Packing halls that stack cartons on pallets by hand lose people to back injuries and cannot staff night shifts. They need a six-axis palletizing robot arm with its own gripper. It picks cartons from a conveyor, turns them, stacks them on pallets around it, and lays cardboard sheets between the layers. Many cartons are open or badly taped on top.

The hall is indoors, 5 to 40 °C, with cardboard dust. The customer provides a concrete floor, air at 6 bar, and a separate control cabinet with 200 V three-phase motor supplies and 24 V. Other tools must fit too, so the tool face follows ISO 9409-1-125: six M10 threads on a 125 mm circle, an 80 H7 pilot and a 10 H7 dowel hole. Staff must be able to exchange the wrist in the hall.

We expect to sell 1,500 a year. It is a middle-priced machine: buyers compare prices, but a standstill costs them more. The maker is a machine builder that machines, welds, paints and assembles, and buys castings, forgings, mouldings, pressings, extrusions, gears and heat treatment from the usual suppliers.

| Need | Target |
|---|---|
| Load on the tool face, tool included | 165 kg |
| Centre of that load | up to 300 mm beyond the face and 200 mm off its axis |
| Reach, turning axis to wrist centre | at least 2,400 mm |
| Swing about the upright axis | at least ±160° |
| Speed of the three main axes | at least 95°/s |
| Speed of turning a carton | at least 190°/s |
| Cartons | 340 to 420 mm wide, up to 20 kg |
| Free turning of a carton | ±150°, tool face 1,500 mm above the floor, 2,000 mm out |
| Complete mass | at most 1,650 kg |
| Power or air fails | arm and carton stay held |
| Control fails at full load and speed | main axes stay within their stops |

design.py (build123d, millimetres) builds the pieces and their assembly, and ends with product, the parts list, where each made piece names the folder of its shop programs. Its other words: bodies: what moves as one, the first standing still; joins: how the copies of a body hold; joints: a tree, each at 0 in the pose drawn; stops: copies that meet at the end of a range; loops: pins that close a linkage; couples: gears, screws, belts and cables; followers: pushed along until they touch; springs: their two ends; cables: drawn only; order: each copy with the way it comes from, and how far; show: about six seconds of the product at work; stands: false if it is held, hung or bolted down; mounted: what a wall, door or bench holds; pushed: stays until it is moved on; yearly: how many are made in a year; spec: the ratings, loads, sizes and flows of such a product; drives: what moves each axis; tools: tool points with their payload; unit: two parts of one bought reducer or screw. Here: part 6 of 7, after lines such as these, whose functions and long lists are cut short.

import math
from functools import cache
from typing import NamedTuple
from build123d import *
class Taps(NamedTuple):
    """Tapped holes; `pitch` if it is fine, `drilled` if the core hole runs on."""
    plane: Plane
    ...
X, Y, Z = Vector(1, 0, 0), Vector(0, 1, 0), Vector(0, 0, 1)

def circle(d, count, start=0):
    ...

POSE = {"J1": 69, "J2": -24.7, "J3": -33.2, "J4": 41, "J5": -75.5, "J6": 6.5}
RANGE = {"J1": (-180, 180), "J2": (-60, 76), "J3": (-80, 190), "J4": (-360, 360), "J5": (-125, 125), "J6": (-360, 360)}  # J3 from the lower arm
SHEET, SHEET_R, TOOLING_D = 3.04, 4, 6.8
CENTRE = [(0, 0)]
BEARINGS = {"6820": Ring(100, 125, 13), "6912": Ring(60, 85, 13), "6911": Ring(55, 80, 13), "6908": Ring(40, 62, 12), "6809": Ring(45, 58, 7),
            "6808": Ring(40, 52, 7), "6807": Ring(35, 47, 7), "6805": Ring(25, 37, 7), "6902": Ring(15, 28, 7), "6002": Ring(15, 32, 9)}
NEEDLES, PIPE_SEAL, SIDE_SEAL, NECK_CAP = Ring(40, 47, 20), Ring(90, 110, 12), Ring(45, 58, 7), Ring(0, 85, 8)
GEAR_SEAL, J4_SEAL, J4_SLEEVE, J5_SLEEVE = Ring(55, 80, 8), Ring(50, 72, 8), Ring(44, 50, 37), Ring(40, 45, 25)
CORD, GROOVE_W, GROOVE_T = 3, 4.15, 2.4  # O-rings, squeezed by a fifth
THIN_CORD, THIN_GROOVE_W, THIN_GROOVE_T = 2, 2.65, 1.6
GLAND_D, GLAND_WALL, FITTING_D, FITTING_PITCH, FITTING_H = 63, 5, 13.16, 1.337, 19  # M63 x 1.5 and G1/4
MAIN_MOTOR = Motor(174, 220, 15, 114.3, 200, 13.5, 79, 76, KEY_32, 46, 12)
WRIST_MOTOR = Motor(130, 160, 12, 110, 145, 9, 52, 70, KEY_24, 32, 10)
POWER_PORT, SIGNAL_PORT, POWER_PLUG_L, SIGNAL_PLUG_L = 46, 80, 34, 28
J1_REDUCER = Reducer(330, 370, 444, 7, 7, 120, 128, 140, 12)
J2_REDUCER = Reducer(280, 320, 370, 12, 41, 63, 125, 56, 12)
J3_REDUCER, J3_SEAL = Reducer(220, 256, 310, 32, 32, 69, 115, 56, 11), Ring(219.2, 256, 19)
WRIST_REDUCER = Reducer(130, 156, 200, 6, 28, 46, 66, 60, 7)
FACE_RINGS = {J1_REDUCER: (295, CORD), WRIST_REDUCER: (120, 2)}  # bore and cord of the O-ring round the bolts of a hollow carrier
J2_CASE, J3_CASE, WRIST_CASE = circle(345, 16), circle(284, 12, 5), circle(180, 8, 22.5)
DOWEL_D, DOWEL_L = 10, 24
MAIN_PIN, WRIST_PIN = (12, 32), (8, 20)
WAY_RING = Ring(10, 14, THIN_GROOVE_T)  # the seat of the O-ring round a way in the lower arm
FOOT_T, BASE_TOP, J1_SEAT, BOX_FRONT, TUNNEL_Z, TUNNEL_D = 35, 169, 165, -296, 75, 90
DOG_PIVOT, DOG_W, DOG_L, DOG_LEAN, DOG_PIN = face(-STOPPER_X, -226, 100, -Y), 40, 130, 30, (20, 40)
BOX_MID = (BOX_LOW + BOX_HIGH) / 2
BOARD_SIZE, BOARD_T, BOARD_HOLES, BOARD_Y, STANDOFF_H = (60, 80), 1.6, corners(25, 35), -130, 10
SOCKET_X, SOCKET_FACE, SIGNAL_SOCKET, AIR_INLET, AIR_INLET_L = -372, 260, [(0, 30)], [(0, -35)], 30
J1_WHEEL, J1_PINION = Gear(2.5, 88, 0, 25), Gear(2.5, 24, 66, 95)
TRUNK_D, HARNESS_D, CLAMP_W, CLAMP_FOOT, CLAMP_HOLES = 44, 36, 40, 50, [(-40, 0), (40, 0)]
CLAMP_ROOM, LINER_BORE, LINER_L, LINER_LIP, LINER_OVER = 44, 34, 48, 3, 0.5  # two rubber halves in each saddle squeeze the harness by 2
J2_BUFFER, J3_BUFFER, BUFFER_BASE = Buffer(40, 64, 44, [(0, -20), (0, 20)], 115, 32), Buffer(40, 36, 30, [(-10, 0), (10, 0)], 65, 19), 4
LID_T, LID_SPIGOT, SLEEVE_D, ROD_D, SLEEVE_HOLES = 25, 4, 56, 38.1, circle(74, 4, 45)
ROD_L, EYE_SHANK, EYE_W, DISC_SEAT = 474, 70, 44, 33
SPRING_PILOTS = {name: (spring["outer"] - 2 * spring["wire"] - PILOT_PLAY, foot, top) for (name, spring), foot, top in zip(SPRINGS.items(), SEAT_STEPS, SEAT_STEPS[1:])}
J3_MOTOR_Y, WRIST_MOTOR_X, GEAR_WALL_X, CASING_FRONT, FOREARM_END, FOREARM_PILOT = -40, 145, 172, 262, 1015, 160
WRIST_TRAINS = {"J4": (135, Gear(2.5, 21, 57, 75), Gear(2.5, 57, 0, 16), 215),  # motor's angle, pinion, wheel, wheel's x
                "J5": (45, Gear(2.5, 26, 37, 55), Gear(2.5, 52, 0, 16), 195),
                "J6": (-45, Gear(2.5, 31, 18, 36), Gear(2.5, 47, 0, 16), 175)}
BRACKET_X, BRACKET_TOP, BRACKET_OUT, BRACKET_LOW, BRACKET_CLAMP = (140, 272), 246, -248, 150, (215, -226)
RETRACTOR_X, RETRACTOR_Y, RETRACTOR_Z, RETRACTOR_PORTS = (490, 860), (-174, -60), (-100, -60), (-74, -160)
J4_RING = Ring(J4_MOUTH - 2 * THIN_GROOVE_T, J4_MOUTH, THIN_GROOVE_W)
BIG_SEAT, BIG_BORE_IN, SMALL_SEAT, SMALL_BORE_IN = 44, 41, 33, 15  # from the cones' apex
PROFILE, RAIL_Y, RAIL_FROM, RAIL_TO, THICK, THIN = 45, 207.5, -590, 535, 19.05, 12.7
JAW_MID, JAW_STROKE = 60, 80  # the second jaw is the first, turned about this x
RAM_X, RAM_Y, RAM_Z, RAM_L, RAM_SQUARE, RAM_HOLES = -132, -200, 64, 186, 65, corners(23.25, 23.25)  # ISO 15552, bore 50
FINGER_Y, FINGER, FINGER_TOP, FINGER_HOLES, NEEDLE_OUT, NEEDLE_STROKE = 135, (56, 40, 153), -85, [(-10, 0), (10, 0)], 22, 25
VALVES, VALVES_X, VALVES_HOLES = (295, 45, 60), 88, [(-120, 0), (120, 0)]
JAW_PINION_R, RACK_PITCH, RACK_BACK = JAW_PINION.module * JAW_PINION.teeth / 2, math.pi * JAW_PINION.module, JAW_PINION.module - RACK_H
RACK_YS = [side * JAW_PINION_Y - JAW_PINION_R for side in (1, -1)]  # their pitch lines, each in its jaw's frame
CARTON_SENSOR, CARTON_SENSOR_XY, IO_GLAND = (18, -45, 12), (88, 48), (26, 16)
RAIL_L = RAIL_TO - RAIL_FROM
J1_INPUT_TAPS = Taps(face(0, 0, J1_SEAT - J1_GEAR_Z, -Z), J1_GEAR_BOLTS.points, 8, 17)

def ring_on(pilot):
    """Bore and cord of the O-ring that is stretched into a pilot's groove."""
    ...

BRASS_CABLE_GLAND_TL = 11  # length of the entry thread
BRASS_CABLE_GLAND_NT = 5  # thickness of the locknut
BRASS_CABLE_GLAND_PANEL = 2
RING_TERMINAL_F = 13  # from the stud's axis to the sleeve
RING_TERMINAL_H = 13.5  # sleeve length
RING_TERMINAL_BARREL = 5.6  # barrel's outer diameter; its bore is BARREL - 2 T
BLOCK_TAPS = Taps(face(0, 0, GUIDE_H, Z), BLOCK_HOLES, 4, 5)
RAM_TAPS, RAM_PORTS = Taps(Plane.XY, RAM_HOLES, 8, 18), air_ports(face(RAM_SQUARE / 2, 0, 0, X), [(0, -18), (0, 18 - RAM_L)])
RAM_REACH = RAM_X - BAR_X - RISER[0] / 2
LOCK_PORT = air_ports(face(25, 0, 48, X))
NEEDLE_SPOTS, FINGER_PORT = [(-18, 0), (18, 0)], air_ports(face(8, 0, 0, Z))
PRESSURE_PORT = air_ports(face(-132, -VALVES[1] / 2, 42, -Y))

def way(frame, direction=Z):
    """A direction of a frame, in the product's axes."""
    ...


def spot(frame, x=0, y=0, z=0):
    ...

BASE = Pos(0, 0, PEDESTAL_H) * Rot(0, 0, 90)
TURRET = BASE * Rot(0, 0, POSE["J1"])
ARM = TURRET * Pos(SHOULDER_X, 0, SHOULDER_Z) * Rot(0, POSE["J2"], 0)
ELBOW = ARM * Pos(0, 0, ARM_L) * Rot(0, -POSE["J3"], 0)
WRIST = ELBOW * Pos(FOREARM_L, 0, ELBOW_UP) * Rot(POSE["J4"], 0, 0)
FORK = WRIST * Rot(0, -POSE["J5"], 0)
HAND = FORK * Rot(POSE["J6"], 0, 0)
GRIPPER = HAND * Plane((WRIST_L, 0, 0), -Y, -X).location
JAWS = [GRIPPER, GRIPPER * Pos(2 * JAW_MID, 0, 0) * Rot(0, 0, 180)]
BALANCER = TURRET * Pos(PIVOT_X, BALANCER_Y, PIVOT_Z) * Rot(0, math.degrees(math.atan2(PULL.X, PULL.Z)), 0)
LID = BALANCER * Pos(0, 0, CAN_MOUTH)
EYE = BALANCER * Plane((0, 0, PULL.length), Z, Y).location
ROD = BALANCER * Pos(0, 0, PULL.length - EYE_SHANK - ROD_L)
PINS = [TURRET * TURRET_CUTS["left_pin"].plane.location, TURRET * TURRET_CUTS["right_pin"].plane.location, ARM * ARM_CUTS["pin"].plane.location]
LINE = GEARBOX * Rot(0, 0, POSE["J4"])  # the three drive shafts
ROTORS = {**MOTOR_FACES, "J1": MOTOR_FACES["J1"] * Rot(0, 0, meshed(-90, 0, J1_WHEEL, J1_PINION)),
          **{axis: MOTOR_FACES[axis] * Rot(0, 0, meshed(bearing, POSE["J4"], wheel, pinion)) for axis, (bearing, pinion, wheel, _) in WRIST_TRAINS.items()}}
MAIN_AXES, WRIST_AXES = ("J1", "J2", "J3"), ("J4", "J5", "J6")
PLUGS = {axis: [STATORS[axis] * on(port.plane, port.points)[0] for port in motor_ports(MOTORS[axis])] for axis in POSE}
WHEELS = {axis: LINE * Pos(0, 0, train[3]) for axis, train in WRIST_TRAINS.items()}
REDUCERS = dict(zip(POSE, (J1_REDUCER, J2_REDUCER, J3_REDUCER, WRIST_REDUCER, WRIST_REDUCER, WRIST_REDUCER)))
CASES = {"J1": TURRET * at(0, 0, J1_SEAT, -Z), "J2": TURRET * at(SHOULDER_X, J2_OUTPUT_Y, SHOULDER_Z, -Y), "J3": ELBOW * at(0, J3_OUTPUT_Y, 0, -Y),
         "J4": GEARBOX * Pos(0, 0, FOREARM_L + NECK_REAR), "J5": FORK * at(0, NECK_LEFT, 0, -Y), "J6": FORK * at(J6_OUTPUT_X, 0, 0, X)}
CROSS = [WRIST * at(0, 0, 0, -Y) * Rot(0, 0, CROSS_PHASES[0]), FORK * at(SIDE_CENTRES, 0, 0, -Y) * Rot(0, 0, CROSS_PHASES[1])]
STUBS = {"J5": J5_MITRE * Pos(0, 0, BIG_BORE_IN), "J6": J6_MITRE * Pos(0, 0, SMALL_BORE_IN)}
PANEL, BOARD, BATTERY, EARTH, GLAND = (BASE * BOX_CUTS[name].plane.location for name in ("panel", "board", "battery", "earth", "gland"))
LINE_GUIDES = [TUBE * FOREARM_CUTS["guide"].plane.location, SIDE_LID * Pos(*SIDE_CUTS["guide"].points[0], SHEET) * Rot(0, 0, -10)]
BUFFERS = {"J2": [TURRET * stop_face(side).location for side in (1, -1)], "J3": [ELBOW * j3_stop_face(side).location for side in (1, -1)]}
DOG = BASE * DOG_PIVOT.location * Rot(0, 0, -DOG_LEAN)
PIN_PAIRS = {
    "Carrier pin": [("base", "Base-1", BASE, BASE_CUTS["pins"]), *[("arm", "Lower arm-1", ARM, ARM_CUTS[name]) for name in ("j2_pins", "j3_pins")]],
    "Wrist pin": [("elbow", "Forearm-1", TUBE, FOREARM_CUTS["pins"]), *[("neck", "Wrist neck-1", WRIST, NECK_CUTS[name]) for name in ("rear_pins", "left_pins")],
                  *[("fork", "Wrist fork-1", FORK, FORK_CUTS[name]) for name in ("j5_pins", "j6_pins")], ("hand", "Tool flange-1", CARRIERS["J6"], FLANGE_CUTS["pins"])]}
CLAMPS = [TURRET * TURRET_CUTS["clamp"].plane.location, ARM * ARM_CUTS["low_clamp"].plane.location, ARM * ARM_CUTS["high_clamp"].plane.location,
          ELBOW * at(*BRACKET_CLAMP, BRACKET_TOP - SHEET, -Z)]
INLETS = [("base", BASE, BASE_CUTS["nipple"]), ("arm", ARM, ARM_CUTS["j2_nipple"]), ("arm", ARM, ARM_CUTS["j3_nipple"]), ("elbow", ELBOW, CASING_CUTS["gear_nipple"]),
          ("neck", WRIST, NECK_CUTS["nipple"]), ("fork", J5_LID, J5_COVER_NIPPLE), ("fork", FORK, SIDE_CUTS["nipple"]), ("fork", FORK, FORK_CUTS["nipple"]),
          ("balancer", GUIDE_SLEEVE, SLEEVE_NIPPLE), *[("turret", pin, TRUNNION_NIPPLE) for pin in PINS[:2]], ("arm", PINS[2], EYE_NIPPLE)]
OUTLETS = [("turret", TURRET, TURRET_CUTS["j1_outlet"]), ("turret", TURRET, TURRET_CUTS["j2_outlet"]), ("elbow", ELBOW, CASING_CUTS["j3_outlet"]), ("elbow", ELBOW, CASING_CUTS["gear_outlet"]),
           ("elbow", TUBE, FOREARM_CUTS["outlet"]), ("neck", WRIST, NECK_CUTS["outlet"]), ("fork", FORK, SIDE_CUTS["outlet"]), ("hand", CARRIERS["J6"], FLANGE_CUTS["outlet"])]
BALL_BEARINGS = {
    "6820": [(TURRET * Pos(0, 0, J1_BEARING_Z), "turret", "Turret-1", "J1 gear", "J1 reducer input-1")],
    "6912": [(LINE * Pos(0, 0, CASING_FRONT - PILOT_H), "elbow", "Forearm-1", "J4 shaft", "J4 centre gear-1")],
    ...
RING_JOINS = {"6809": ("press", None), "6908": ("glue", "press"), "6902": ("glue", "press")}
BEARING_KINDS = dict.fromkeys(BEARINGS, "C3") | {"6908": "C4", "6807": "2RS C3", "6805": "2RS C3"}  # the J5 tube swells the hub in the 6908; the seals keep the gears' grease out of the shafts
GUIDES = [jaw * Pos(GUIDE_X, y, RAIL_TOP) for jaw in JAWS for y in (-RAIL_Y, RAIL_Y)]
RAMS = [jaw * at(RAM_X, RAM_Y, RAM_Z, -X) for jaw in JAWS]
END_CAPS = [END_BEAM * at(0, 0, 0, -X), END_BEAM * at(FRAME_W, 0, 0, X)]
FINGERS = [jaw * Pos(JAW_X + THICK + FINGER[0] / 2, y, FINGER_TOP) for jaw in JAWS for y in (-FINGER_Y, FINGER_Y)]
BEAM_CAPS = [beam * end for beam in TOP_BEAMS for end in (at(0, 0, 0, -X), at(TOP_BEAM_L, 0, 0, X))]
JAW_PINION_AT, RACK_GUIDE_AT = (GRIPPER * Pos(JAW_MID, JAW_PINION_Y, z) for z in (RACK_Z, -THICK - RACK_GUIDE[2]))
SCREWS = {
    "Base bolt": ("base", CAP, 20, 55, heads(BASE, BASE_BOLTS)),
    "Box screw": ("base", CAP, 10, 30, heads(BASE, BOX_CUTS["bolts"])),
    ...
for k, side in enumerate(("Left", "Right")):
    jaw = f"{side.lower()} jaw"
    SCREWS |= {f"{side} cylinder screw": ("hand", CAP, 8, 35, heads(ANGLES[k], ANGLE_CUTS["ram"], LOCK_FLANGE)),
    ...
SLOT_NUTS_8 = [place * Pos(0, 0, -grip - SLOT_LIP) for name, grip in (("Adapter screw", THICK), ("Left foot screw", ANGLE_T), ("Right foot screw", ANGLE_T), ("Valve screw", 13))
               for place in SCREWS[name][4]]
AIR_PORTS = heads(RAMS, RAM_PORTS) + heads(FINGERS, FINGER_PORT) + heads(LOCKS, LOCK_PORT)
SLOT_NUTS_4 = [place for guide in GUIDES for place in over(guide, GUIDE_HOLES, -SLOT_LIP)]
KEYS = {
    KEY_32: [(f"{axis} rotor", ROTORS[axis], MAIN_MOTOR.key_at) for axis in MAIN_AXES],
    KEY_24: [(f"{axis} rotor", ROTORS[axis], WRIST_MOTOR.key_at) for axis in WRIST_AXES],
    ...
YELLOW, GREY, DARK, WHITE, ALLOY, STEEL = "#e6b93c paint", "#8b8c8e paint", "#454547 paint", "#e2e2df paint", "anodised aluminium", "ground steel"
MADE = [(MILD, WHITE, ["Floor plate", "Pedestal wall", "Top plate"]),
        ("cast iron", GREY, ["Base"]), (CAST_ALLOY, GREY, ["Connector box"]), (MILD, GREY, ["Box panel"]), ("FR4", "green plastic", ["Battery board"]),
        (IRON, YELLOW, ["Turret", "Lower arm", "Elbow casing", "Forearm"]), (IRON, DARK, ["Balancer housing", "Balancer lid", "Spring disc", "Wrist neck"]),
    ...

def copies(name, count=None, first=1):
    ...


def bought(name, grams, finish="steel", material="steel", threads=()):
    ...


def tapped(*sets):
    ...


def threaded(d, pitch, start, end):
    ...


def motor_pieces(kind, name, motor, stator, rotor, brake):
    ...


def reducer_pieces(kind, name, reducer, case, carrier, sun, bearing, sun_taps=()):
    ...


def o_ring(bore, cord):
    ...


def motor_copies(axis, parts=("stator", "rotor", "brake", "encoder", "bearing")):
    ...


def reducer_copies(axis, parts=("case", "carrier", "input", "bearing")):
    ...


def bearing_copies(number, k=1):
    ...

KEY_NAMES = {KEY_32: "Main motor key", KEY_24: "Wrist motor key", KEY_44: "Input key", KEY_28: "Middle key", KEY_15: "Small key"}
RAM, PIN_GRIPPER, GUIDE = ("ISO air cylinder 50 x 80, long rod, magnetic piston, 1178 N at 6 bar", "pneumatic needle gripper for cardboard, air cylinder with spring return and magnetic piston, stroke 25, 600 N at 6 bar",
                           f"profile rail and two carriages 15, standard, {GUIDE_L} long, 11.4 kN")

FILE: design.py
BATTERY_UNIT, J3_UNIT = "battery case with four D cells, 6 V", "cycloidal reducer, 310 across, 201:1, rated 4400 N m"
LINE_GUIDE = "swivelling guide ring for 16 mm corrugated conduit, stud M8"
GLAND_UNIT, TERMINAL_UNIT, CLIP_UNIT = ("brass cable gland M63 x 1.5, cable 34 to 45 mm, IP68", "crimp ring terminal M6, yellow, 4-6 mm2",
                                        "P-clip 12 mm, band 15 wide, rubber-lined steel, M6")
PIECES = {
    **{name: {"folder": name.lower().replace(" ", "_"), "material": material, "finish": finish} for material, finish, names in MADE for name in names},
    **{name: {"bought": f"{standard} M{d}x{length}"} for name, (_, standard, d, length, _) in SCREWS.items()},
    **motor_pieces("Main motor", "AC servo motor 200 V 5 kW, 30 N m, peak 75, 4000 rpm, with 24 V brake 42 N m and absolute encoder", MAIN_MOTOR, 15000, 6300, 3000),
    **motor_pieces("Wrist motor", "AC servo motor 200 V 2.5 kW, 12 N m, peak 35, 4000 rpm, with 24 V brake 12 N m and absolute encoder", WRIST_MOTOR, 9500, 3200, 1600),
    **reducer_pieces("J1 reducer", "hollow cycloidal reducer, 444 across, 55:1, rated 4900 N m", J1_REDUCER, 38000, 41000, 7000, 2500, [J1_INPUT_TAPS]),
    **reducer_pieces("J2 reducer", "cycloidal reducer, 370 across, 210:1, rated 5400 N m", J2_REDUCER, 17000, 33000, 2000, 2000),
    **reducer_pieces("J3 reducer", J3_UNIT, J3_REDUCER, 12700, 19000, 2400, 1300), "J3 reducer seal": bought(J3_UNIT, 300, "black rubber", "rubber NBR"),
    **reducer_pieces("Wrist reducer", "hollow cycloidal reducer, 200 across, 59:1, rated 1100 N m", WRIST_REDUCER, 5000, 5700, 600, 350),
    **{f"{kind} O-ring": o_ring(*ring_on(pilot)) for kind, pilot in (("Main motor", MAIN_MOTOR.pilot), ("Wrist motor", WRIST_MOTOR.pilot), ("Wrist", WRIST_REDUCER.body),
                                                                     ("Forearm", FOREARM_PILOT), ("Side", SIDE_SEAL.bore), *[(axis, REDUCERS[axis].body) for axis in MAIN_AXES])},
    "Pipe O-ring": o_ring(PIPE_SEAL.bore, CORD), "J1 face O-ring": o_ring(*FACE_RINGS[J1_REDUCER]), "Wrist face O-ring": o_ring(*FACE_RINGS[WRIST_REDUCER]),
    "Spline O-ring": o_ring(math.floor(J4_RING.bore), THIN_CORD), "Grease way O-ring": o_ring(WAY_RING.bore, THIN_CORD),
    "Wave washer": bought("wave spring washer for ball bearings, 30 x 36.5 x 0.4, free height 3, 150 N at 1.5", 1, "blackened steel", "spring steel") | {"flexible": True},
    "Plug ring": bought("sealing ring DIN7603 A 12 x 17 x 1.5, soft copper", 1.5, "copper", "copper"),
    **{f"Bearing {number} {side}": bought(f"ball bearing {number} {BEARING_KINDS[number]}, {bore} x {d} x {width}", round(share * (d * d - bore * bore) * width / 230), STEEL, "bearing steel")
       for number, (bore, d, width) in BEARINGS.items() for side, share in (("outer", 0.7), ("inner", 0.3))},
    **{name: bought(f"parallel key DIN6885 A {key.width} x {key.height} x {key.length}, steel C45", round(key.width * key.height * key.length / 135), material="steel C45")
       for key, name in KEY_NAMES.items()},
    "Pivot bearing": bought("drawn cup needle bearing HK4020, 40 x 47 x 20, sealed on its outer side", 51, material="bearing steel"),
    **{name: bought(f"rotary shaft seal {seal.bore} x {seal.d} x {seal.width}, type A, nbr", grams, "black rubber", "rubber NBR")
       for name, seal, grams in (("Pipe seal", PIPE_SEAL, 70), ("Side seal", SIDE_SEAL, 15), ("Gear seal", GEAR_SEAL, 30), ("J4 seal", J4_SEAL, 28))},
    "Rod wiper": bought("rod wiper 1 1/2 x 1 7/8 x 3/16 inch, nbr in a steel case", 8, "black rubber", "rubber NBR"),
    "Steady ring": bought("PTFE guide strip 10 x 1.2, cut to length", 2, "brown plastic", "PTFE") | {"flexible": True},
    "Sealing cap": bought("gearbox sealing cap 85 x 8, steel in nbr", 50, "black rubber", "rubber NBR"),
    # The mitre gears come from their maker as lapped pairs, with hubs, bores and keyways finished to these sizes
    "Large mitre gear": bought("mitre bevel gear, module 3, 24 teeth, bore 28, hardened and lapped", 520, STEEL),
    "Small mitre gear": bought("mitre bevel gear, module 2, 20 teeth, bore 15, hardened and lapped", 85, STEEL),
    "J1 pinion washer": bought("heavy washer DIN6340 13 x 35 x 5, hardened", 32, "blackened steel", "steel C45"),
    "Pinion washer": bought("heavy washer DIN6340 10.5 x 28 x 4, hardened", 17, "blackened steel", "steel C45"),
    "Bearing shim": bought("shim washer DIN988 20 x 28 x 1", 2),
    "Mesh shim": bought("shim washer DIN988 45 x 55 x 0.5", 3),
    "J5 case washer": bought("washer ISO7092 8.4 x 15 x 1.6, hardened 300 HV", 1.5, "blackened steel", "steel C45"),
    "Rack guide washer": bought("washer ISO7093 6.4 x 18 x 1.6", 2.8, "zinc steel"),
    **{name: bought(f"hardened diamond dowel pin, head {d} f6 x {length // 2}, shank {d} s6 x {length // 2}", round(d * d * length / 200), STEEL, "bearing steel")
       for name, (d, length) in (("Carrier pin", MAIN_PIN), ("Wrist pin", WRIST_PIN), ("Joint dowel", (DOWEL_D, DOWEL_L)))},
    "Dog screw": bought("shoulder screw ISO7379 20 x 40, M16, class 12.9", 200, "blackened steel", threads=threaded(16, 2, -22, 0)),
    **{f"{kind} locating pin": bought(f"locating pin DIN6321 {form} 20 g6 x 18, shank 12 n6, hardened", grams, STEEL) for kind, form, grams in (("Round", "B", 52), ("Flattened", "C", 40))},
    "Gland body": bought(GLAND_UNIT, 342, "nickel", "brass", threaded(GLAND_D, 1.5, -BRASS_CABLE_GLAND_TL, 0)),
    "Gland seal": bought(GLAND_UNIT, 18, "black rubber", "rubber"), "Gland dome nut": bought(GLAND_UNIT, 193, "nickel", "brass"),
    "Gland locknut": bought(GLAND_UNIT, 37, "nickel", "brass", tapped(Taps(Plane.XY.offset(-BRASS_CABLE_GLAND_PANEL), CENTRE, GLAND_D, BRASS_CABLE_GLAND_NT, 1.5))),
    "Earth terminal": bought(TERMINAL_UNIT, 1.9, "tin", "copper, tinned"), "Earth terminal sleeve": bought(TERMINAL_UNIT, 0.2, "yellow plastic", "pvc"),
    "P-clip band": bought(CLIP_UNIT, 10, "zinc steel", "zinc steel"), "P-clip liner": bought(CLIP_UNIT, 1.8, "black rubber", "rubber"),
    "Line retractor": bought("dress pack retractor for 16 mm corrugated conduit, spring-loaded, pays out 600 at 20 to 50 N", 1300, "black plastic", "PA6"),
    "Line guide stud": bought(LINE_GUIDE, 15, "zinc steel", threads=threaded(8, 1.25, -14, 0)), "Line guide ring": bought(LINE_GUIDE, 15, "black plastic", "PA6"),
    "Air fitting": bought("push-in pneumatic fitting G1/4, 6 mm tube, straight, 10 bar", 22, "nickel", "brass", threaded(FITTING_D, FITTING_PITCH, -7, 0)),
    "Grease nipple": bought("grease nipple M10x1, DIN 71412 A, straight", 6, "zinc steel", threads=threaded(10, 1, -5.5, 0)),
    "Grease plug": bought("screw plug DIN908 M12x1.5, steel, hexagon socket 6", 13, "zinc steel", threads=threaded(12, 1.5, -12, 0)),
    **{f"{axis} buffer": bought(f"single-use aluminium crash buffer {b.high} x {b.wide} x {b.long}, crushes at {b.force} kN over {b.stroke} mm, {b.force * b.stroke} J", grams, YELLOW, "aluminium")
       for axis, b, grams in (("J2", J2_BUFFER, 110), ("J3", J3_BUFFER, 45))},
    "Power socket": bought("modular rectangular connector, size 24 B bulkhead housing with gasket, IP65: six modules of 3 x 40 A 690 V and 4 x 10 A, and earth", 620, "grey paint", "aluminium"),
    "Controller socket": bought("keyed round panel socket M32, 48 poles, 60 V 3 A, IP67", 160, "nickel", "brass", threaded(32, 1.5, -14, 0)),
    "Air inlet": bought("bulkhead air fitting M20 x 1.5, G1/4 to 10 mm push-in, 10 bar", 70, "nickel", "brass", threaded(20, 1.5, -12, 0)),
    "Power plug": bought("keyed M23 motor plug, 6 poles, 630 V 30 A, peak 80 A", 90, "nickel", "brass", threaded(23, 1, -8, 0)),
    "Encoder plug": bought("keyed M17 signal plug, 10 poles", 45, "nickel", "brass", threaded(17, 1, -8, 0)),
    "Standoff": bought("male-female hexagon standoff M3 x 10 + 6, brass", 2, "brass", "brass", threaded(3, 0.5, -6, 0) + tapped(Taps(Plane.XY.offset(STANDOFF_H), CENTRE, 3, 7))),
    "Battery case": bought(BATTERY_UNIT, 110, "black plastic", "ABS"), "Battery cell": bought(BATTERY_UNIT, 140, "nickel"),
    "Eye stud": bought("stud DIN976 M20 x 70, class 10.9, rolled thread", 145, "blackened steel", threads=threaded(20, 2.5, -70, 0)),
    "Clamp nut": {"bought": "ISO4032 M6"}, "Tool dowel": {"bought": f"ISO2338 {DOWEL_D}x{DOWEL_L}"},
    **{name: bought(f"T-slot nut for profile, slot 10, M{d}, steel", 18, "zinc steel", "mild steel", tapped(Taps(Plane.XY.offset(1.8), CENTRE, d, 9.3)))
       for name, d in (("Slot nut", 8), ("Guide nut", 4))},
    "Guide rail": bought(GUIDE, 295, STEEL), "Guide block": bought(GUIDE, 180, STEEL, threads=tapped(BLOCK_TAPS)),
    "Air cylinder body": bought(RAM, 1060, ALLOY, "aluminium", tapped(RAM_TAPS, RAM_PORTS)), "Air cylinder rod": bought(RAM, 790, "chrome", threads=threaded(16, 1.5, RAM_REACH, RAM_REACH + 32)),
    "Pin gripper body": bought(PIN_GRIPPER, 700, ALLOY, "aluminium", tapped(FINGER_PORT)), "Pin gripper piston": bought(PIN_GRIPPER, 90, "chrome"),
    "Rod lock": bought("rod lock for ISO air cylinder 50, rod 20, spring-applied, released at 4 bar, holds 1600 N", 600, ALLOY, "aluminium", tapped(LOCK_PORT)),
    "Profile cap": bought("end cap for profile 45 x 90", 15, "light grey plastic", "PA6"), "Beam cap": bought("end cap for profile 45 x 45", 8, "light grey plastic", "PA6"),
    "Pinion axle": bought("hardened dowel pin ISO8734 10 m6 x 40", 25, STEEL, "bearing steel"),
    "Jaw sensor": bought("magnetic position sensor with slot clip, range 80, 24 V, 0 to 10 V out", 15, "black plastic", "PA6"),
    "Pin switch": bought("magnetic cylinder sensor with slot clip, 24 V PNP", 3, "black plastic", "PA6"),
    "Carton sensor": bought("photoelectric sensor M18 x 1 with locknut, background suppression to 300 mm, 24 V PNP", 60, "nickel", "brass", threaded(CARTON_SENSOR[0], 1, CARTON_SENSOR[1], 0)),
    "Pressure switch": bought("pressure sensor G1/4, 0 to 10 bar, 24 V PNP, set to 4.5 bar", 50, "nickel", "brass", threaded(FITTING_D, FITTING_PITCH, -7, 0)),
    "Valve terminal": bought("valve terminal, two 5/3 closed-centre valves and six 3/2 valves 24 V 1 W, eight sensor inputs, in a case with push-in ports and a non-return inlet", 1500, ALLOY, "aluminium",
                             tapped(PRESSURE_PORT)),
    "Signal box": bought("tool signal box 24 V with bus node, two sensor inputs, hood, swivelling conduit gland and push-in air coupling", 660, ALLOY, "aluminium")}

HEADS = {1: "left jaw", 2: "left jaw", 3: "right jaw", 4: "right jaw"}
LOCATING_PINS = ["Round locating pin-1", "Flattened locating pin-1"]
BODIES = {
    "base": ["Floor plate-1", "Base-1", "Pipe O-ring-1"],
    "J1 dog": ["J1 dog-1"],
    "turret": ["Turret-1", "Pipe seal-1", "J1 stopper-1", *copies("J2 buffer", 2), *copies("Trunnion pin", 2), "Harness clamp-1", *copies("Clamp liner", 2), *copies("Joint dowel", 2)],
    "arm": ["Lower arm-1", *copies("Hub cover", 2), "Eye pin-1", *copies("Harness clamp", 2, 2), *copies("Clamp liner", 4, 3), *copies("Grease way O-ring", 2)],
    "elbow": ["Elbow casing-1", "J3 reducer seal-1", "Forearm-1", "Forearm O-ring-1", "Gear seal-1", "J4 seal-1", "Wave washer-1", *copies("J3 buffer", 2),
              "P-clip band-1", "P-clip liner-1", "Line retractor-1", "Line guide stud-1", "Line guide ring-1",
              "Harness bracket-1", "Harness clamp-4", *copies("Clamp liner", 2, 7), *copies("Clamp nut", 2), *copies("Joint dowel", 2, 3)],
    "neck": ["Wrist neck-1", "Sealing cap-1", "Side seal-1"],
    "fork": ["Wrist fork-1", "J5 cover-1", "Side case-1", "Side O-ring-1", "Side gasket-1", "Side cover-1", "J5 seal sleeve-1", "Line guide stud-2", "Line guide ring-2",
             *copies("J5 case washer", len(WRIST_CASE))],
    "hand": ["Tool flange-1", "Tool dowel-1", "Centring ring-1", "Adapter plate-1", *copies("Gripper rail", 2), "End beam-1", "End plate-1", *copies("Slot nut", len(SLOT_NUTS_8)),
             *copies("Guide nut", len(SLOT_NUTS_4)), *copies("Guide rail", 4), *copies("Cylinder bracket", 2), *copies("Air cylinder body", 2), *copies("Air fitting", 4), "Valve terminal-1", "Signal box-1",
             *copies("Rod lock", 2), *copies("Air fitting", 2, 9), *copies("Profile cap", 2), "Pinion axle-1", "Rack guide-1", *copies("Rack guide washer", 4),
             "Jaw sensor-1", "Carton sensor-1", "Pressure switch-1"],
    "jaw pinion": ["Jaw pinion-1"],
    "balancer": ["Balancer housing-1", "Balancer lid-1", "Balancer cap-1", "Guide sleeve-1", "Rod wiper-1", "Outer spring-1", "Middle spring-1", "Inner spring-1", *copies("Pivot bearing", 2)],
    "rod": ["Balancer rod-1", "Eye stud-1", "Rod eye-1", "Spring disc-1", *copies("Pivot bearing", 2, 3)],
    "J1 gear": ["J1 centre gear-1"], "J1 rotor": ["J1 pinion-1", "J1 pinion washer-1"], "J2 rotor": [], "J3 rotor": [],
    **{f"{axis} rotor": [f"{axis} pinion-1", f"Pinion washer-{k}"] for k, axis in enumerate(WRIST_AXES, 1)},
    "J4 shaft": ["J4 shaft-1", "J4 spline end-1", "Spline O-ring-1", "J4 centre gear-1", "J4 seal sleeve-1"],
    "J5 shaft": ["J5 shaft-1", "J5 spline end-1", "J5 centre gear-1", "Large mitre gear-1", "Bearing shim-1"],
    "J6 shaft": ["J6 shaft-1", "J6 spline end-1", "J6 centre gear-1", "Small mitre gear-1", *copies("Steady ring", 2)],
    "J5 input": ["J5 stub shaft-1", "Large mitre gear-2", "Mesh shim-1"], "J6 input": ["J6 stub shaft-1", "Small mitre gear-4", "Mesh shim-2"],
    **{f"cross shaft {k}": [f"Cross shaft-{k}", f"Side gear-{k}", f"Small mitre gear-{k + 1}"] for k in (1, 2)},
    **{f"{side} jaw": [f"Carriage plate-{k}", f"Jaw plate-{k}", f"Jaw rack-{k}", f"Top beam-{k}", f"Air cylinder rod-{k}", *copies("Guide block", 4, 4 * k - 3), *copies("Air fitting", 2, 2 * k + 3),
                       *[copy for name in ("Riser", "Beam cap", "Pin gripper body", "Pin switch", "Finger pad") for copy in copies(name, 2, 2 * k - 1)]] for k, side in enumerate(("left", "right"), 1)},
    **{f"pins {k}": [f"Pin gripper piston-{k}"] for k in HEADS}}
# Each axis: the bodies of its motor, its reducer's case, carrier and input
CARRIED = {"J1": ("turret", "turret", "base", "J1 gear"), "J2": ("turret", "turret", "arm", "J2 rotor"), "J3": ("elbow", "elbow", "arm", "J3 rotor"),
           "J4": ("elbow", "elbow", "neck", "J4 shaft"), "J5": ("elbow", "fork", "neck", "J5 input"), "J6": ("elbow", "fork", "hand", "J6 input")}
JOINS = [*[[wall, end, "weld"] for wall in copies("Pedestal wall", 3) for end in ("Floor plate-1", "Top plate-1")],  # MAG fillet welds
         *[[f"Pedestal wall-{k}", f"Pedestal wall-{k % 3 + 1}", "weld"] for k in (1, 2, 3)],
         *[[f"{axis} spline end-1", f"{axis} shaft-1", "weld"] for axis in WRIST_AXES],
         *[[f"Finger pad-{k}", f"Pin gripper body-{k}", "glue"] for k in HEADS],
         *[[f"Pin switch-{k}", f"Pin gripper body-{k}", "clamp"] for k in HEADS], ["Jaw sensor-1", "Air cylinder body-1", "clamp"],
         *[[a, b, "press"] for a, b in [
             ("Pipe seal-1", "Turret-1"), ("Side seal-1", "Wrist neck-1"), ("Sealing cap-1", "Wrist neck-1"), ("Tool dowel-1", "Tool flange-1"),
             ("Gear seal-1", "Forearm-1"), ("J4 seal-1", "Forearm-1"), ("Rod wiper-1", "Guide sleeve-1"), ("J4 seal sleeve-1", "J4 shaft-1"), ("J5 seal sleeve-1", "Side case-1"),
             *[(cap, "End beam-1") for cap in copies("Profile cap", 2)], *[(pin, "Top plate-1") for pin in LOCATING_PINS],
             *[(f"Beam cap-{k}", f"Top beam-{(k + 1) // 2}") for k in HEADS], ("Pinion axle-1", "Adapter plate-1"),
             *zip(copies("Joint dowel", 4), ["Turret-1"] * 2 + ["Elbow casing-1"] * 2),
             *zip(copies("Pivot bearing", 4), ["Balancer housing-1"] * 2 + ["Rod eye-1"] * 2),
             *zip(copies("Large mitre gear", 2), ["J5 shaft-1", "J5 stub shaft-1"]), *zip(copies("Side gear", 2), copies("Cross shaft", 2)),
             *zip(copies("Small mitre gear", 4), ["J6 shaft-1", *copies("Cross shaft", 2), "J6 stub shaft-1"]),
             *zip(copies("Wrist reducer input", 3), ["J4 shaft-1", "J5 stub shaft-1", "J6 stub shaft-1"])]]]
for k, (axis, (motor_on, case_on, carrier_on, input_on)) in enumerate(CARRIED.items(), 1):
    BODIES[motor_on] += [*motor_copies(axis, ("stator", "brake", "encoder", "bearing", "O-ring")), f"Power plug-{k}", f"Encoder plug-{k}"]
    BODIES[f"{axis} rotor"] += motor_copies(axis, ["rotor"])
    BODIES[case_on] += reducer_copies(axis, ("case", "bearing", "O-ring"))
    BODIES[carrier_on] += reducer_copies(axis, ["carrier"] + ["face O-ring"] * (REDUCERS[axis] in FACE_RINGS))
    BODIES[input_on] += reducer_copies(axis, ["input"])
for number, entries in BALL_BEARINGS.items():
    for k, (_, outer_on, housing, inner_on, journal) in enumerate(entries, 1):
        for copy, body, seat, join in zip(bearing_copies(number, k), (outer_on, inner_on), (housing, journal), RING_JOINS.get(number, (None, "press"))):
            BODIES[body].append(copy)
            JOINS += [[copy, seat, join]] if join else []
for name, pairs in PIN_PAIRS.items():
    for k, (body, seat, *_) in enumerate(pairs):
        BODIES[body] += copies(name, 2, 2 * k + 1)
        JOINS += [[copy, seat, "press"] for copy in copies(name, 2, 2 * k + 1)]
for name, entries in [*[(KEY_NAMES[key], entries) for key, entries in KEYS.items()], ("Grease nipple", INLETS), ("Plug ring", OUTLETS), ("Grease plug", OUTLETS)]:
    for k, (body, *_) in enumerate(entries, 1):
        BODIES[body].append(f"{name}-{k}")
for name, (body, *_) in SCREWS.items():
    BODIES[body] += copies(name)


def hinge(name, on_body, moves, frame, direction=Z):
    limits = {"range": [round(end - POSE[name], 1) for end in RANGE[name]]} if name in RANGE else {}
    return {"name": name, "type": "hinge", "on": on_body, "moves": moves, "at": spot(frame), "axis": way(frame, direction)} | limits


def slide(name, on_body, frame, direction, limits):
    return {"name": name, "type": "slide", "on": on_body, "moves": name, "at": spot(frame), "axis": way(frame, direction), "range": limits}


def couple(follows, drive, ratio, follower, driver):
    return {"follows": follows, "drive": drive, "ratio": ratio, "between": [follower, driver]}


def put(names, frame, direction, travel):
    return {"put": [names] if isinstance(names, str) else names, "from": way(frame, direction), "travel": travel}


def screw_in(*names):
    return [put(copies(name), SCREWS[name][4][0], Z, SCREWS[name][3] + 5) for name in names]


def group(name, first, *steps):
    return {"group": name, "steps": [{"put": [first] if isinstance(first, str) else first}, *steps]}


def pin_steps(seat):
    return [put(copies(name, 2, 2 * k + 1), frame * holes.plane.location, Z, 30)
            for name, pairs in PIN_PAIRS.items() for k, (_, piece, frame, holes) in enumerate(pairs) if piece == seat]


def buffer_steps(axis):
    return [put(names, seat, Z, 50) for k, seat in enumerate(BUFFERS[axis], 1) for names in (f"{axis} buffer-{k}", copies(f"{axis} buffer screw", 2, 2 * k - 1))]


def clamp_steps(*numbers):
    return [put(name, CLAMPS[k - 1], Z, 50) for k in numbers for name in (*copies("Clamp liner", 2, 2 * k - 1), f"Harness clamp-{k}")]


def grease_steps(*bodies):
    return [put(f"{name}-{k}", frame * port.plane.location, Z, 20)
            for name, ports in (("Grease nipple", INLETS), ("Plug ring", OUTLETS), ("Grease plug", OUTLETS)) for k, (body, frame, port) in enumerate(ports, 1) if body in bodies]


DIRECT = ("J2", "J3")  # their input gears come loose with the reducer, and go on the motor's shaft


def motor_steps(axis):
    """A motor gets its O-ring, key and pinion on the bench, then goes onto its pilot."""
    rotor, k = ROTORS[axis], list(POSE).index(axis) + 1
    ring, key = motor_copies(axis, ("O-ring", "key"))
    if axis in DIRECT:
        pinion = [put(reducer_copies(axis, ["input"]), rotor, Z, 100), *screw_in(f"{axis} input screw")]
    else:
        pinion = [put(f"{axis} pinion-1", rotor, Z, 100), put(BODIES[f"{axis} rotor"][1], rotor, Z, 20), *screw_in(f"{axis} pinion screw")]
    return [group(f"{axis} motor", motor_copies(axis), put(ring, rotor, Z, 100), put(key, rotor, X, 120), *pinion),
            put(f"@{axis} motor", rotor, -Z, 190), *screw_in(f"{axis} motor screw"),
            *[{"put": [f"{name} plug-{k}"], "path": [way(port, 10 * Z), *[way(rotor, Vector(-45, 45))] * (axis == "J6"), way(rotor, -220 * Z)]}
              for name, port in zip(("Power", "Encoder"), PLUGS[axis])]]


def sealed(axis, *steps):
    """A reducer with its O-rings, built on the bench."""
    parts = ("case", "carrier", "bearing") + ("input",) * (axis not in DIRECT) + ("seal",) * (axis == "J3")
    return group(f"{axis} reducer", reducer_copies(axis, parts), put(reducer_copies(axis, ["O-ring"]), CASES[axis], -Z, 200),
                 *[put(reducer_copies(axis, ["face O-ring"]), CASES[axis], Z, 20)] * (REDUCERS[axis] in FACE_RINGS), *steps)


def cross_steps(k):
    cross, shaft = CROSS[k - 1], f"Cross shaft-{k}"
    return [put(bearing_copies("6002", 2 * k - 1), cross, -Z, 30), put(shaft, cross, Z, 130), put(bearing_copies("6002", 2 * k), cross, Z, 50),
            put(f"Small key-{2 * k + 1}", cross, X, 10), {"put": [f"Small key-{2 * k + 2}"], "path": [way(cross, 6 * X), way(cross, 30 * Z)]},
            put(f"Small mitre gear-{k + 1}", cross, -Z, 40), put(f"Side gear-{k}", cross, Z, 40)]


def jaw_steps(k, side):
    jaw = JAWS[k - 1]
    return [group(f"{side} jaw", f"Carriage plate-{k}", put(f"Jaw plate-{k}", jaw, -Z, 30), *screw_in(f"{side} jaw screw"),
                  *[put([f"Pin gripper body-{n}", f"Pin gripper piston-{n}"], jaw, X, 30) for n in (2 * k - 1, 2 * k)], *screw_in(f"{side} head screw"),
                  put(copies("Finger pad", 2, 2 * k - 1), jaw, X, 20), put(copies("Pin switch", 2, 2 * k - 1), jaw, Z, 130)),
            put(f"@{side} jaw", jaw, Z, 320), *screw_in(f"{side} block screw"), put(f"Cylinder bracket-{k}", jaw, Z, 200), *screw_in(f"{side} foot screw"),
            {"put": [f"Air cylinder body-{k}", f"Air cylinder rod-{k}"], "path": [way(jaw, 168 * X), way(jaw, 200 * Z)]},
            put(f"Rod lock-{k}", jaw, -X, 160), put(copies(f"{side} cylinder screw"), jaw, -X, 40), put(copies("Riser", 2, 2 * k - 1), jaw, -X, 60), *screw_in(f"{side} riser screw"),
            put(f"Top beam-{k}", jaw, Z, 30), *screw_in(f"{side} beam screw"), *[put(f"Beam cap-{n}", BEAM_CAPS[n - 1], Z, 20) for n in (2 * k - 1, 2 * k)]]


# The harness is threaded before its gland and clamps close, a press closes the balancer on its springs, and the rod's eye and the
# cylinders' rods are screwed home where the steps push them
ORDER = [
    {"put": ["Floor plate-1"]}, *[put(wall, BASE, Z, 350) for wall in copies("Pedestal wall", 3)], put("Top plate-1", BASE, Z, 50),
    put(LOCATING_PINS, BASE, Z, 30), put("Base-1", BASE, Z, 50), *screw_in("Base bolt"), *pin_steps("Base-1"), put("J1 dog-1", DOG, Z, 40), put("Dog screw-1", DOG, Z, 60),
    group("box", "Connector box-1", put(["Gland body-1", "Gland seal-1", "Gland dome nut-1"], GLAND, Z, 30), put("Gland locknut-1", GLAND, -Z, 100)),
    put("@box", BASE, -X, 60), *screw_in("Box screw"), put("Power socket-1", BASE, Y, 30), *screw_in("Socket screw"), put(["Controller socket-1", "Air inlet-1"], BASE, -Y, 40),
    put(["Earth terminal-1", "Earth terminal sleeve-1"], EARTH, Z, 120), *screw_in("Earth screw"),
    put(copies("Standoff", 4), BOARD, Z, 120), put("Battery board-1", BOARD, Z, 120), *screw_in("Board screw"),
    put(["Battery case-1", *copies("Battery cell", 4)], BATTERY, Z, 120), *screw_in("Battery screw"),
    # J1
    put("Pipe O-ring-1", BASE, Z, 20), put("Cable pipe-1", BASE, Z, 40), *screw_in("Pipe screw"), sealed("J1"), put("@J1 reducer", BASE, Z, 260), *screw_in("J1 carrier bolt"),
    put("J1 centre gear-1", BASE, Z, 90), *screw_in("J1 gear screw"), put(bearing_copies("6820"), BASE, Z, 60),
    group("turret", "Turret-1", put("Pipe seal-1", BASE, -Z, 130), put("Joint dowel-1", BASE, -Z, 20), put("Joint dowel-2", TURRET, -Y, 20),
          put("J1 stopper-1", BASE, -Z, 40), {"put": copies("Stopper screw"), "path": [way(TURRET, 66 * Z), way(TURRET, 80 * Y)]}),
    put("@turret", BASE, Z, 150), *screw_in("J1 case bolt"),
    *clamp_steps(1), *screw_in("Turret clamp screw"), *motor_steps("J1"),
    # J2
    *buffer_steps("J2"),
    sealed("J2"), put("@J2 reducer", TURRET, -Y, 200), *screw_in("J2 case bolt"),
    group("arm", "Lower arm-1", *pin_steps("Lower arm-1"), put(copies("Grease way O-ring", 2), ARM, Y, 50)), put("@arm", TURRET, -Y, 150), *screw_in("J2 carrier bolt"), *motor_steps("J2"),
    # Balancer
    group("rod", "Balancer rod-1", put("Spring disc-1", ROD, -Z, 30), *screw_in("Disc bolt"), put("Eye stud-1", ROD, Z, 50)),
    group("eye", "Rod eye-1", put("Pivot bearing-3", EYE, -Z, 30), put("Pivot bearing-4", EYE, Z, 30)),
    group("balancer", "Balancer housing-1", put("Pivot bearing-1", BALANCER, Y, 30), put("Pivot bearing-2", BALANCER, -Y, 30), put("@rod", ROD, Z, 450),
          *[put(f"{name} spring-1", ROD, Z, 600) for name in ("Inner", "Middle", "Outer")], put("Balancer lid-1", ROD, Z, 200), *screw_in("Lid bolt"),
          put("Guide sleeve-1", ROD, Z, 260), *screw_in("Sleeve screw"), put("Rod wiper-1", ROD, Z, 160), put("@eye", ROD, Z, 50), put("Balancer cap-1", ROD, -Z, 20), *screw_in("Cap screw")),
    put("@balancer", BALANCER, -Z, 650),
    put("Trunnion pin-1", PINS[0], Z, 90), put("Trunnion pin-2", PINS[1], Z, 90), put("Eye pin-1", PINS[2], Z, 200), *screw_in("Left pin screw", "Right pin screw", "Eye pin screw"),
    # Forearm, and the three centre gears with their bearings
    group("forearm", "Forearm-1", put("Forearm O-ring-1", LINE, -Z, 20), put("Gear seal-1", LINE, -Z, 40), put("J4 seal-1", LINE, Z, 60), *pin_steps("Forearm-1")),
    group("J4 wheel", "J4 centre gear-1", put(bearing_copies("6912"), LINE, Z, 90), put(bearing_copies("6911"), LINE, Z, 40)),
    group("J5 wheel", "J5 centre gear-1", put(bearing_copies("6808"), LINE, Z, 70), put(bearing_copies("6807"), LINE, Z, 20)),
    group("J6 wheel", "J6 centre gear-1", put(bearing_copies("6805"), LINE, Z, 20), put(bearing_copies("6805", 2), LINE, -Z, 20)),
    # Elbow
    sealed("J3"),
    group("elbow", "Elbow casing-1", put("Joint dowel-3", ELBOW, -Y, 20), put("Joint dowel-4", ELBOW, X, 20),
          put("@J3 reducer", ELBOW, -Y, 200), *screw_in("J3 case bolt"), put("Wave washer-1", LINE, Z, 120), *[put(f"@{axis} wheel", LINE, Z, 120) for axis in reversed(WRIST_AXES)],
          *buffer_steps("J3"),
          put("@forearm", LINE, Z, 130), *screw_in("Forearm bolt"), put("Harness bracket-1", ELBOW, -Y, 30), *screw_in("Bracket screw"),
          *clamp_steps(4), *screw_in("Elbow clamp screw"), put(copies("Clamp nut", 2), ELBOW, -Z, 20)),
    put("@elbow", ELBOW, Y, 100), *screw_in("J3 carrier bolt"), *motor_steps("J3"),
    put(copies("Hub cover", 2), ARM, -Y, 20), *screw_in("Cover screw"), *clamp_steps(2, 3), *screw_in("Arm clamp screw"),
    put(["P-clip band-1", "P-clip liner-1"], ELBOW, -Z, 20), *screw_in("Clip screw"), put("Line retractor-1", ELBOW, -Z, 40), *screw_in("Retractor screw"),
    # Wrist: its splines go in while the centre gears still turn freely, before the three motors; for service it comes off as a unit, with its shafts, at the J4 case bolts
    group("outer shaft", "J4 shaft-1", put("J4 spline end-1", LINE, -Z, 20), put("Spline O-ring-1", LINE, -Z, 60), put("J4 seal sleeve-1", LINE, Z, 90), put("Input key-1", LINE, X, 20)),
    group("middle shaft", "J5 shaft-1", put("J5 spline end-1", LINE, -Z, 20),
          put("Middle key-1", LINE, X, 20), put("Large mitre gear-1", LINE, Z, 50), put("Bearing shim-1", LINE, Z, 30), put(bearing_copies("6908"), LINE, -Z, 1050)),
    group("inner shaft", "J6 shaft-1", put("J6 spline end-1", LINE, -Z, 20),
          put(bearing_copies("6902"), LINE, Z, 40), put("Small key-1", LINE, X, 20), put("Small mitre gear-1", LINE, Z, 40),
          {"put": copies("Steady ring", 2), "in_place": "wound"}),

    group("J5 stub", "J5 stub shaft-1", put("Mesh shim-1", STUBS["J5"], Z, 50), put(["Input key-2", "Middle key-2"], STUBS["J5"], X, 30), put("Large mitre gear-2", STUBS["J5"], -Z, 40)),
    group("J6 stub", "J6 stub shaft-1", put("Mesh shim-2", STUBS["J6"], -Z, 80), put(["Input key-3", "Small key-2"], STUBS["J6"], X, 30), put("Small mitre gear-4", STUBS["J6"], -Z, 40)),
    sealed("J5", put("@J5 stub", FORK, -Y, 70)),
    group("flange", "Tool flange-1", *pin_steps("Tool flange-1"), put("Tool dowel-1", HAND, X, 20), *grease_steps("hand")),
    sealed("J6", put("@J6 stub", HAND, X, 100), put("@flange", HAND, X, 20), *screw_in("J6 carrier bolt")),
    group("side case", "Side case-1", put("Side O-ring-1", FORK, Y, 30), put("J5 seal sleeve-1", FORK, Y, 40), *cross_steps(1), *cross_steps(2),
          put("Side gasket-1", FORK, -Y, 20), put("Side cover-1", FORK, -Y, 20), *screw_in("Side cover screw")),
    group("fork", "Wrist fork-1", *pin_steps("Wrist fork-1"), put("@J6 reducer", FORK, X, 60), *screw_in("J6 case bolt"), put("@J5 reducer", FORK, Y, 110)),
    group("neck", "Wrist neck-1", *pin_steps("Wrist neck-1"), put(bearing_copies("6809"), WRIST, -Y, 60), put("Side seal-1", WRIST, -Y, 60), *grease_steps("neck")),
    sealed("J4", put("@neck", WRIST, X, 30), *screw_in("J4 carrier bolt"), put("@outer shaft", LINE, -Z, 60),
           put("@middle shaft", LINE, Z, 1200), put("@inner shaft", LINE, Z, 1250), put("Sealing cap-1", LINE, Z, 40)),
    put("@J4 reducer", LINE, Z, 900), *screw_in("J4 case bolt"),
    put("@fork", FORK, Y, 220), *screw_in("J5 carrier bolt"), put("J5 cover-1", FORK, Y, 40), put(copies("J5 case washer", len(WRIST_CASE)), FORK, Y, 20), *screw_in("J5 case bolt"),
    put("@side case", FORK, -Y, 120), *screw_in("Side case bolt"), *[step for axis in reversed(WRIST_AXES) for step in motor_steps(axis)],
    *[put([f"Line guide stud-{k}", f"Line guide ring-{k}"], guide, Z, 20) for k, guide in enumerate(LINE_GUIDES, 1)],
    *grease_steps("base", "turret", "arm", "balancer", "elbow", "fork"),
    put("Panel gasket-1", PANEL, Z, 20), put("Box panel-1", PANEL, Z, 20), *screw_in("Panel screw"),
    # Gripper
    group("gripper", copies("Gripper rail", 2), put(copies("Slot nut", len(SLOT_NUTS_8)) + copies("Guide nut", len(SLOT_NUTS_4)), GRIPPER, X, RAIL_L),
          put("End beam-1", GRIPPER, -X, 20), *screw_in("End beam bolt"), *[put(f"Profile cap-{k}", cap, Z, 20) for k, cap in enumerate(END_CAPS, 1)],
          put("End plate-1", GRIPPER, X, 20), *screw_in("End plate bolt"),
          put("Adapter plate-1", GRIPPER, Z, 20), *screw_in("Adapter screw"), *[put([f"Guide rail-{k}", *copies("Guide block", 2, 2 * k - 1)], GRIPPER, Z, 40) for k in (1, 2, 3, 4)],
          put(copies("Guide screw")[::4] + copies("Guide screw")[1::4], GRIPPER, Z, 30),
          *[put(copies("Guide screw", 2, 4 * k - 1), guide, Z, 30) | {"aside": dict.fromkeys(copies("Guide block", 2, 2 * k - 1), way(guide, -JAW_STROKE * X))} for k, guide in enumerate(GUIDES, 1)],
          *jaw_steps(1, "Left"), *jaw_steps(2, "Right"), *[put(f"Air fitting-{k}", port, Z, 12) for k, port in enumerate(AIR_PORTS, 1)],
          *[{"put": [f"Jaw rack-{k}"], "path": [way(jaw, -20 * Z), way(jaw, -y / 2 * Y), way(jaw, -220 * Z)]} for k, (jaw, y) in enumerate(zip(JAWS, RACK_YS), 1)],
          *screw_in("Left rack screw", "Right rack screw"), put("Pinion axle-1", GRIPPER, Z, 50), put("Jaw pinion-1", GRIPPER, -Z, 40),
          put("Rack guide-1", GRIPPER, -Z, 40), put(copies("Rack guide washer", 4), GRIPPER, -Z, 40), *screw_in("Rack guide screw"),
          put("Jaw sensor-1", GRIPPER, Y, 20), put("Carton sensor-1", GRIPPER, Z, 60),
          put("Valve terminal-1", GRIPPER, -Z, 20), *screw_in("Valve screw"), put("Pressure switch-1", GRIPPER, Y, 20),
          put("Signal box-1", GRIPPER, Z, 200), *screw_in("Signal box screw"), put("Centring ring-1", GRIPPER, Z, 20)),
    put("@gripper", GRIPPER, -Z, 220), *screw_in("Tool bolt")]


def via(body, frame, *points):
    """Points of a cable on one body: (x, y, z, direction)."""
    return [[body, spot(frame, x, y, z), way(frame, Vector(direction).normalized())] for x, y, z, direction in points]


def cable(d, *runs, finish="black rubber"):
    return {"d": d, "finish": finish, "through": [point for run in runs for point in run]}


def clamped(body, clamp, sense=1):
    """The harness lies straight from one end of a clamp's liner to the other."""
    return via(body, clamp, *[(0, end * sense * LINER_L / 2, CLAMP_ROOM / 2, sense * Y) for end in (-1, 1)])


def motor_leads(axis, frame, *points, shift=(0, 0, 0)):
    """The power and brake lead and the encoder lead, from their plugs to the harness."""
    body = CARRIED[axis][0]
    beside = [(*(Vector(x, y, z) + Vector(shift)), direction) for x, y, z, direction in points]
    sleeve = [(*SLEEVE_END, -Y)] * (body == "elbow")
    return [cable(11, via(body, PLUGS[axis][0], (0, 0, POWER_PLUG_L, Z)), via(body, frame, *points, *sleeve)),
            cable(7, via(body, PLUGS[axis][1], (0, 0, SIGNAL_PLUG_L, Z)), via(body, frame, *beside, *sleeve))]


def hose(port, *runs, d=6):
    """An air line from a port in the row on the valve terminal's side."""
    return cable(d, via("hand", GRIPPER, (VALVES_X + 22 * port, VALVES[1] / 2 - RAIL_Y, -140, Y)), *runs, finish="grey plastic")


def sensor_lead(port, *runs):
    """A three-core lead from an input in the row above the air ports."""
    return cable(3, via("hand", GRIPPER, (VALVES_X + 22 * port, VALVES[1] / 2 - RAIL_Y, -122, Y)), *runs)


FINGER_PORTS, PINS_IN = (-4, -1, 0, 3), {f"pins {k}": -NEEDLE_STROKE for k in HEADS}
# Each pin gripper's hose and lead stand in a bow between the jaws, which pays out the jaw's stroke
HOSE_BOWS = [(15, -115, -65, (-0.6, 0, 0.8)), (50, 90, -100, (-0.6, 0.7, 0.4)), (90, 85, -130, (0.6, 0.7, 0.4)), (140, -105, -80, (0.3, 0, 1))]
LEAD_BOWS = [(-10, -80, -75, (-0.6, 0, 0.8)), (40, 75, -115, (-0.6, 0.7, 0.4)), (100, 80, -95, (0.6, 0.7, 0.4)), (165, -80, -95, (0.3, 0, 1))]
SLEEVE_END = Vector(*BRACKET_CLAMP, BRACKET_TOP - SHEET - CLAMP_ROOM / 2) + Y * LINER_L / 2
CREST, SLEEVING = (60, -105, 510, (0, -1, 0)), "#e6b93c plastic"
RAM_RUNS = [[(-114, -100, -20, Z)], [(-104, -88, -20, Z), (0, -122, RAM_Z, X)], [(-125, -70, -20, Z), (-160, -95, RAM_Z, (-1, -0.7, 0))]]  # rod side, piston side, rod lock
TRUNK_END, TRUNK_CORES = -325, circle(31, 7, 180)  # the air tube, then the six motors' leads
# From the retractor on, the tool line runs in a conduit; while it is fitted, the controller keeps J4 within 90 degrees and J6 within 180 of their zeros
RETRACTOR_IN, RETRACTOR_OUT = [(x, y, sum(RETRACTOR_Z) / 2, X) for x, y in zip(RETRACTOR_X, RETRACTOR_PORTS)]
product = {
    "name": "Six-axis palletizing robot, 165 kg, with pedestal and gripper",
    "yearly": 1500,
    "pieces": PIECES,
    "bodies": BODIES,
    "joins": JOINS,
    "joints": [
        hinge("J1", "base", "turret", TURRET * Pos(0, 0, J1_SEAT)), hinge("J2", "turret", "arm", ARM, Y), hinge("J3", "arm", "elbow", ELBOW, -Y),
        hinge("J4", "elbow", "neck", CASES["J4"]), hinge("J5", "neck", "fork", FORK, -Y), hinge("J6", "fork", "hand", CASES["J6"]),
        hinge("J1 dog", "base", "J1 dog", DOG) | {"range": [0, 2 * DOG_LEAN]},
        hinge("balancer", "turret", "balancer", BALANCER, Y), slide("rod", "balancer", LID, Z, [-16, 166]),
        *[hinge(f"{axis} rotor", CARRIED[axis][0], f"{axis} rotor", ROTORS[axis]) for axis in POSE],
        hinge("J1 gear", "turret", "J1 gear", CASES["J1"]), hinge("J4 shaft", "elbow", "J4 shaft", WHEELS["J4"]),
        hinge("J5 shaft", "neck", "J5 shaft", WRIST * Pos(-BIG_SEAT, 0, 0), X), hinge("J6 shaft", "elbow", "J6 shaft", WHEELS["J6"]),
        *[hinge(f"{axis} input", "fork", f"{axis} input", stub * Pos(0, 0, 50)) for axis, stub in STUBS.items()],
        *[hinge(f"cross shaft {k}", "fork", f"cross shaft {k}", cross * Pos(0, 0, SMALL_SEAT)) for k, cross in enumerate(CROSS, 1)],
        *[slide(f"{side} jaw", "hand", ram, Z, [0, JAW_STROKE]) for side, ram in zip(("left", "right"), RAMS)],
        hinge("jaw pinion", "hand", "jaw pinion", JAW_PINION_AT),
        *[slide(f"pins {k}", jaw, FINGERS[k - 1], -Z, [-NEEDLE_STROKE, 0]) for k, jaw in HEADS.items()]],
    # Hard stops lie beyond the ranges: 3 degrees at J1 (stopper and dog), half a degree at J2 and J3 (block and crash buffers)
    "followers": [{"joint": "J1 dog", "between": ["J1 dog-1", "J1 stopper-1"], "pushed": True}],
    "stops": [{"joint": "J1 dog", "at": end, "between": ["J1 dog-1", "Base-1"]} for end in (0, 2 * DOG_LEAN)],
    "loops": [{"between": ["rod", "arm"], "at": spot(EYE), "axis": way(EYE)}],
    "springs": [{"copy": f"{name.title()} spring-1", "from": ["rod", spot(ROD, z=foot - DISC_SEAT)], "to": ["balancer", spot(LID, z=-foot - LID_SPIGOT)]} for name, (_, foot, _) in SPRING_PILOTS.items()],
    # The wrist is a differential: J4 also turns the J5 and J6 trains, and J5 the J6 train, by 1:1 at the shafts; the controller adds these shares, which the couples leave out
    "couples": [
        *[couple(CARRIED[axis][3], axis, ratio, *reducer_copies(axis, ("input", "carrier"))) | {"unit": True} for axis, ratio in zip(POSE, (55, -210, -201, 59, -58, 59))],
        couple("J1 rotor", "J1 gear", -J1_WHEEL.teeth / J1_PINION.teeth, "J1 pinion-1", "J1 centre gear-1"),
        *[couple(f"{axis} rotor", f"{axis} shaft", -wheel.teeth / pinion.teeth, f"{axis} pinion-1", f"{axis} centre gear-1") for axis, (_, pinion, wheel, _) in WRIST_TRAINS.items()],
        couple("J5 shaft", "J5 input", 59 / 58, "Large mitre gear-1", "Large mitre gear-2"),  # 1:1 on the neck; the input's angle is counted on the fork
        couple("cross shaft 2", "J6 input", -1, "Small mitre gear-3", "Small mitre gear-4"),
        couple("cross shaft 1", "cross shaft 2", -1, "Side gear-1", "Side gear-2"),
        couple("J6 shaft", "cross shaft 1", 1, "Small mitre gear-1", "Small mitre gear-2"),
        couple("jaw pinion", "left jaw", -1 / math.radians(JAW_PINION_R), "Jaw pinion-1", "Jaw rack-1"),
        couple("right jaw", "jaw pinion", -math.radians(JAW_PINION_R), "Jaw rack-2", "Jaw pinion-1")],
    # At the joint: motor torque x ratio x 0.8, or what the reducer, its bolts or the mitre gears bear if that is less; ratios 202, 210, 201, 160, 118, 89
    # The main motors hold their rated torque to 1,590 rpm (45 degrees a second) and 5 kW above that; top speed is reached for moments, within the amplifiers' 60 A
    # The gripper counts toward the payload. With 165 kg in all, J3 holds about 3,800 N m, and J2 4,300 beside its balancer (4,900 at the wrist's greatest moment)
    # With this gripper the controller limits J6 while J5 is bent past 76 degrees, where the top beams would meet the forearm
    "drives": [
        *[{"joint": axis, "by": motor_copies(axis, ("stator", "rotor")), "rated": rated, "peak": peak, "speed": speed, "brake": True} | ({"with": drags} if drags else {})
          for axis, rated, peak, speed, drags in (("J1", 4800, 12000, 110, None), ("J2", 5000, 12600, 110, None), ("J3", 4400, 11000, 110, None),
                                                  ("J4", 1100, 2300, 150, None), ("J5", 1100, 2300, 150, "J4"), ("J6", 470, 1000, 220, "J5"))],
        *[{"joint": f"{side} jaw", "by": [f"Air cylinder body-{k}", f"Air cylinder rod-{k}"], "rated": 690, "peak": 990, "speed": 250, "brake": True} for k, side in ((1, "left"), (2, "right"))],
        *[{"joint": f"pins {k}", "by": [f"Pin gripper body-{k}", f"Pin gripper piston-{k}"], "rated": 420, "peak": 600, "speed": 150} for k in HEADS]],
    "tools": [{"on": "Tool flange-1", "at": spot(GRIPPER), "payload_kg": 165}],
    # Rails, all from the controller's cabinet, whose two-channel stop circuit opens the amplifiers' contactors and drops the brakes:
    #   200 V three-phase from one amplifier a motor, each on a module of the power socket: J1 to J3 22 A, peak 60 A, on 4 mm2; J4 to J6 11 A, peak 35 A, on 2.5 mm2
    #   protective earth on 6 mm2 from the power socket's frame to its own screw on bare metal in the connector box, and on a core of each motor's lead
    #   24 V for the six brakes, 1 A each, on their motors' modules; each brake shares its motor's 11 mm lead and M23 plug
    #   5 V and serial data for the six encoders, 0.3 A each, on the round socket; each has a 7 mm lead and an M17 plug
    #   6 V, 1 mA from four D cells through the battery board's fuse and diode to the encoders; the cabinet reads the board's sense line
    #   24 V 1 A and a bus pair for the gripper on the round socket, and air at 6 bar on the inlet under it: harness, tool line (a tube and four cores in one sheath),
    #   signal box, valve terminal; there two 5/3 valves, switched together, work the jaws, and a 3/2 valve each pin gripper and each rod lock
    #   the same 24 V, 0.15 A in all, for seven sensors on three-core leads: jaw position and carton at the signal box; four pin switches and air pressure at the valve terminal
    #   The locks are vented once the jaws stand still at the carton's width; the robot lifts only with carton and pressure reported and the pins in
    #   To let go, valves and locks stop each jaw JAW_RELEASE off the carton; the jaws open fully only above the layer
    "cables": [
        cable(TRUNK_D, via("base", BASE, (TRUNK_END, 0, TUNNEL_Z, X), (-260, 0, TUNNEL_Z, X), (-130, 0, 40, X), (0, 0, 170, Z)),
              via("turret", TURRET, (10, 5, 395, (0.2, 0, 1)), CREST), finish=SLEEVING),
        cable(HARNESS_D, via("turret", TURRET, CREST), clamped("turret", CLAMPS[0], -1), via("turret", TURRET, (160, -450, 360, X), (270, -440, 480, Z), (215, -395, 650, (-0.25, 0.25, 1))),
              clamped("arm", CLAMPS[1]), clamped("arm", CLAMPS[2]), via("arm", ARM, (-14, -374, 1044, (1, -0.25, 1))),
              via("elbow", ELBOW, (160, -382, 146, (0.65, 0.4, 0.8))), clamped("elbow", CLAMPS[3], -1), finish=SLEEVING),
        cable(5, via("base", EARTH, (RING_TERMINAL_F + RING_TERMINAL_H, 0, RING_TERMINAL_BARREL / 2, X)), via("base", BASE, (-360, 110, 150, (-0.3, 1, 0)), (SOCKET_X, SOCKET_FACE - 10, BOX_MID + 48, Y)), finish="green plastic"),
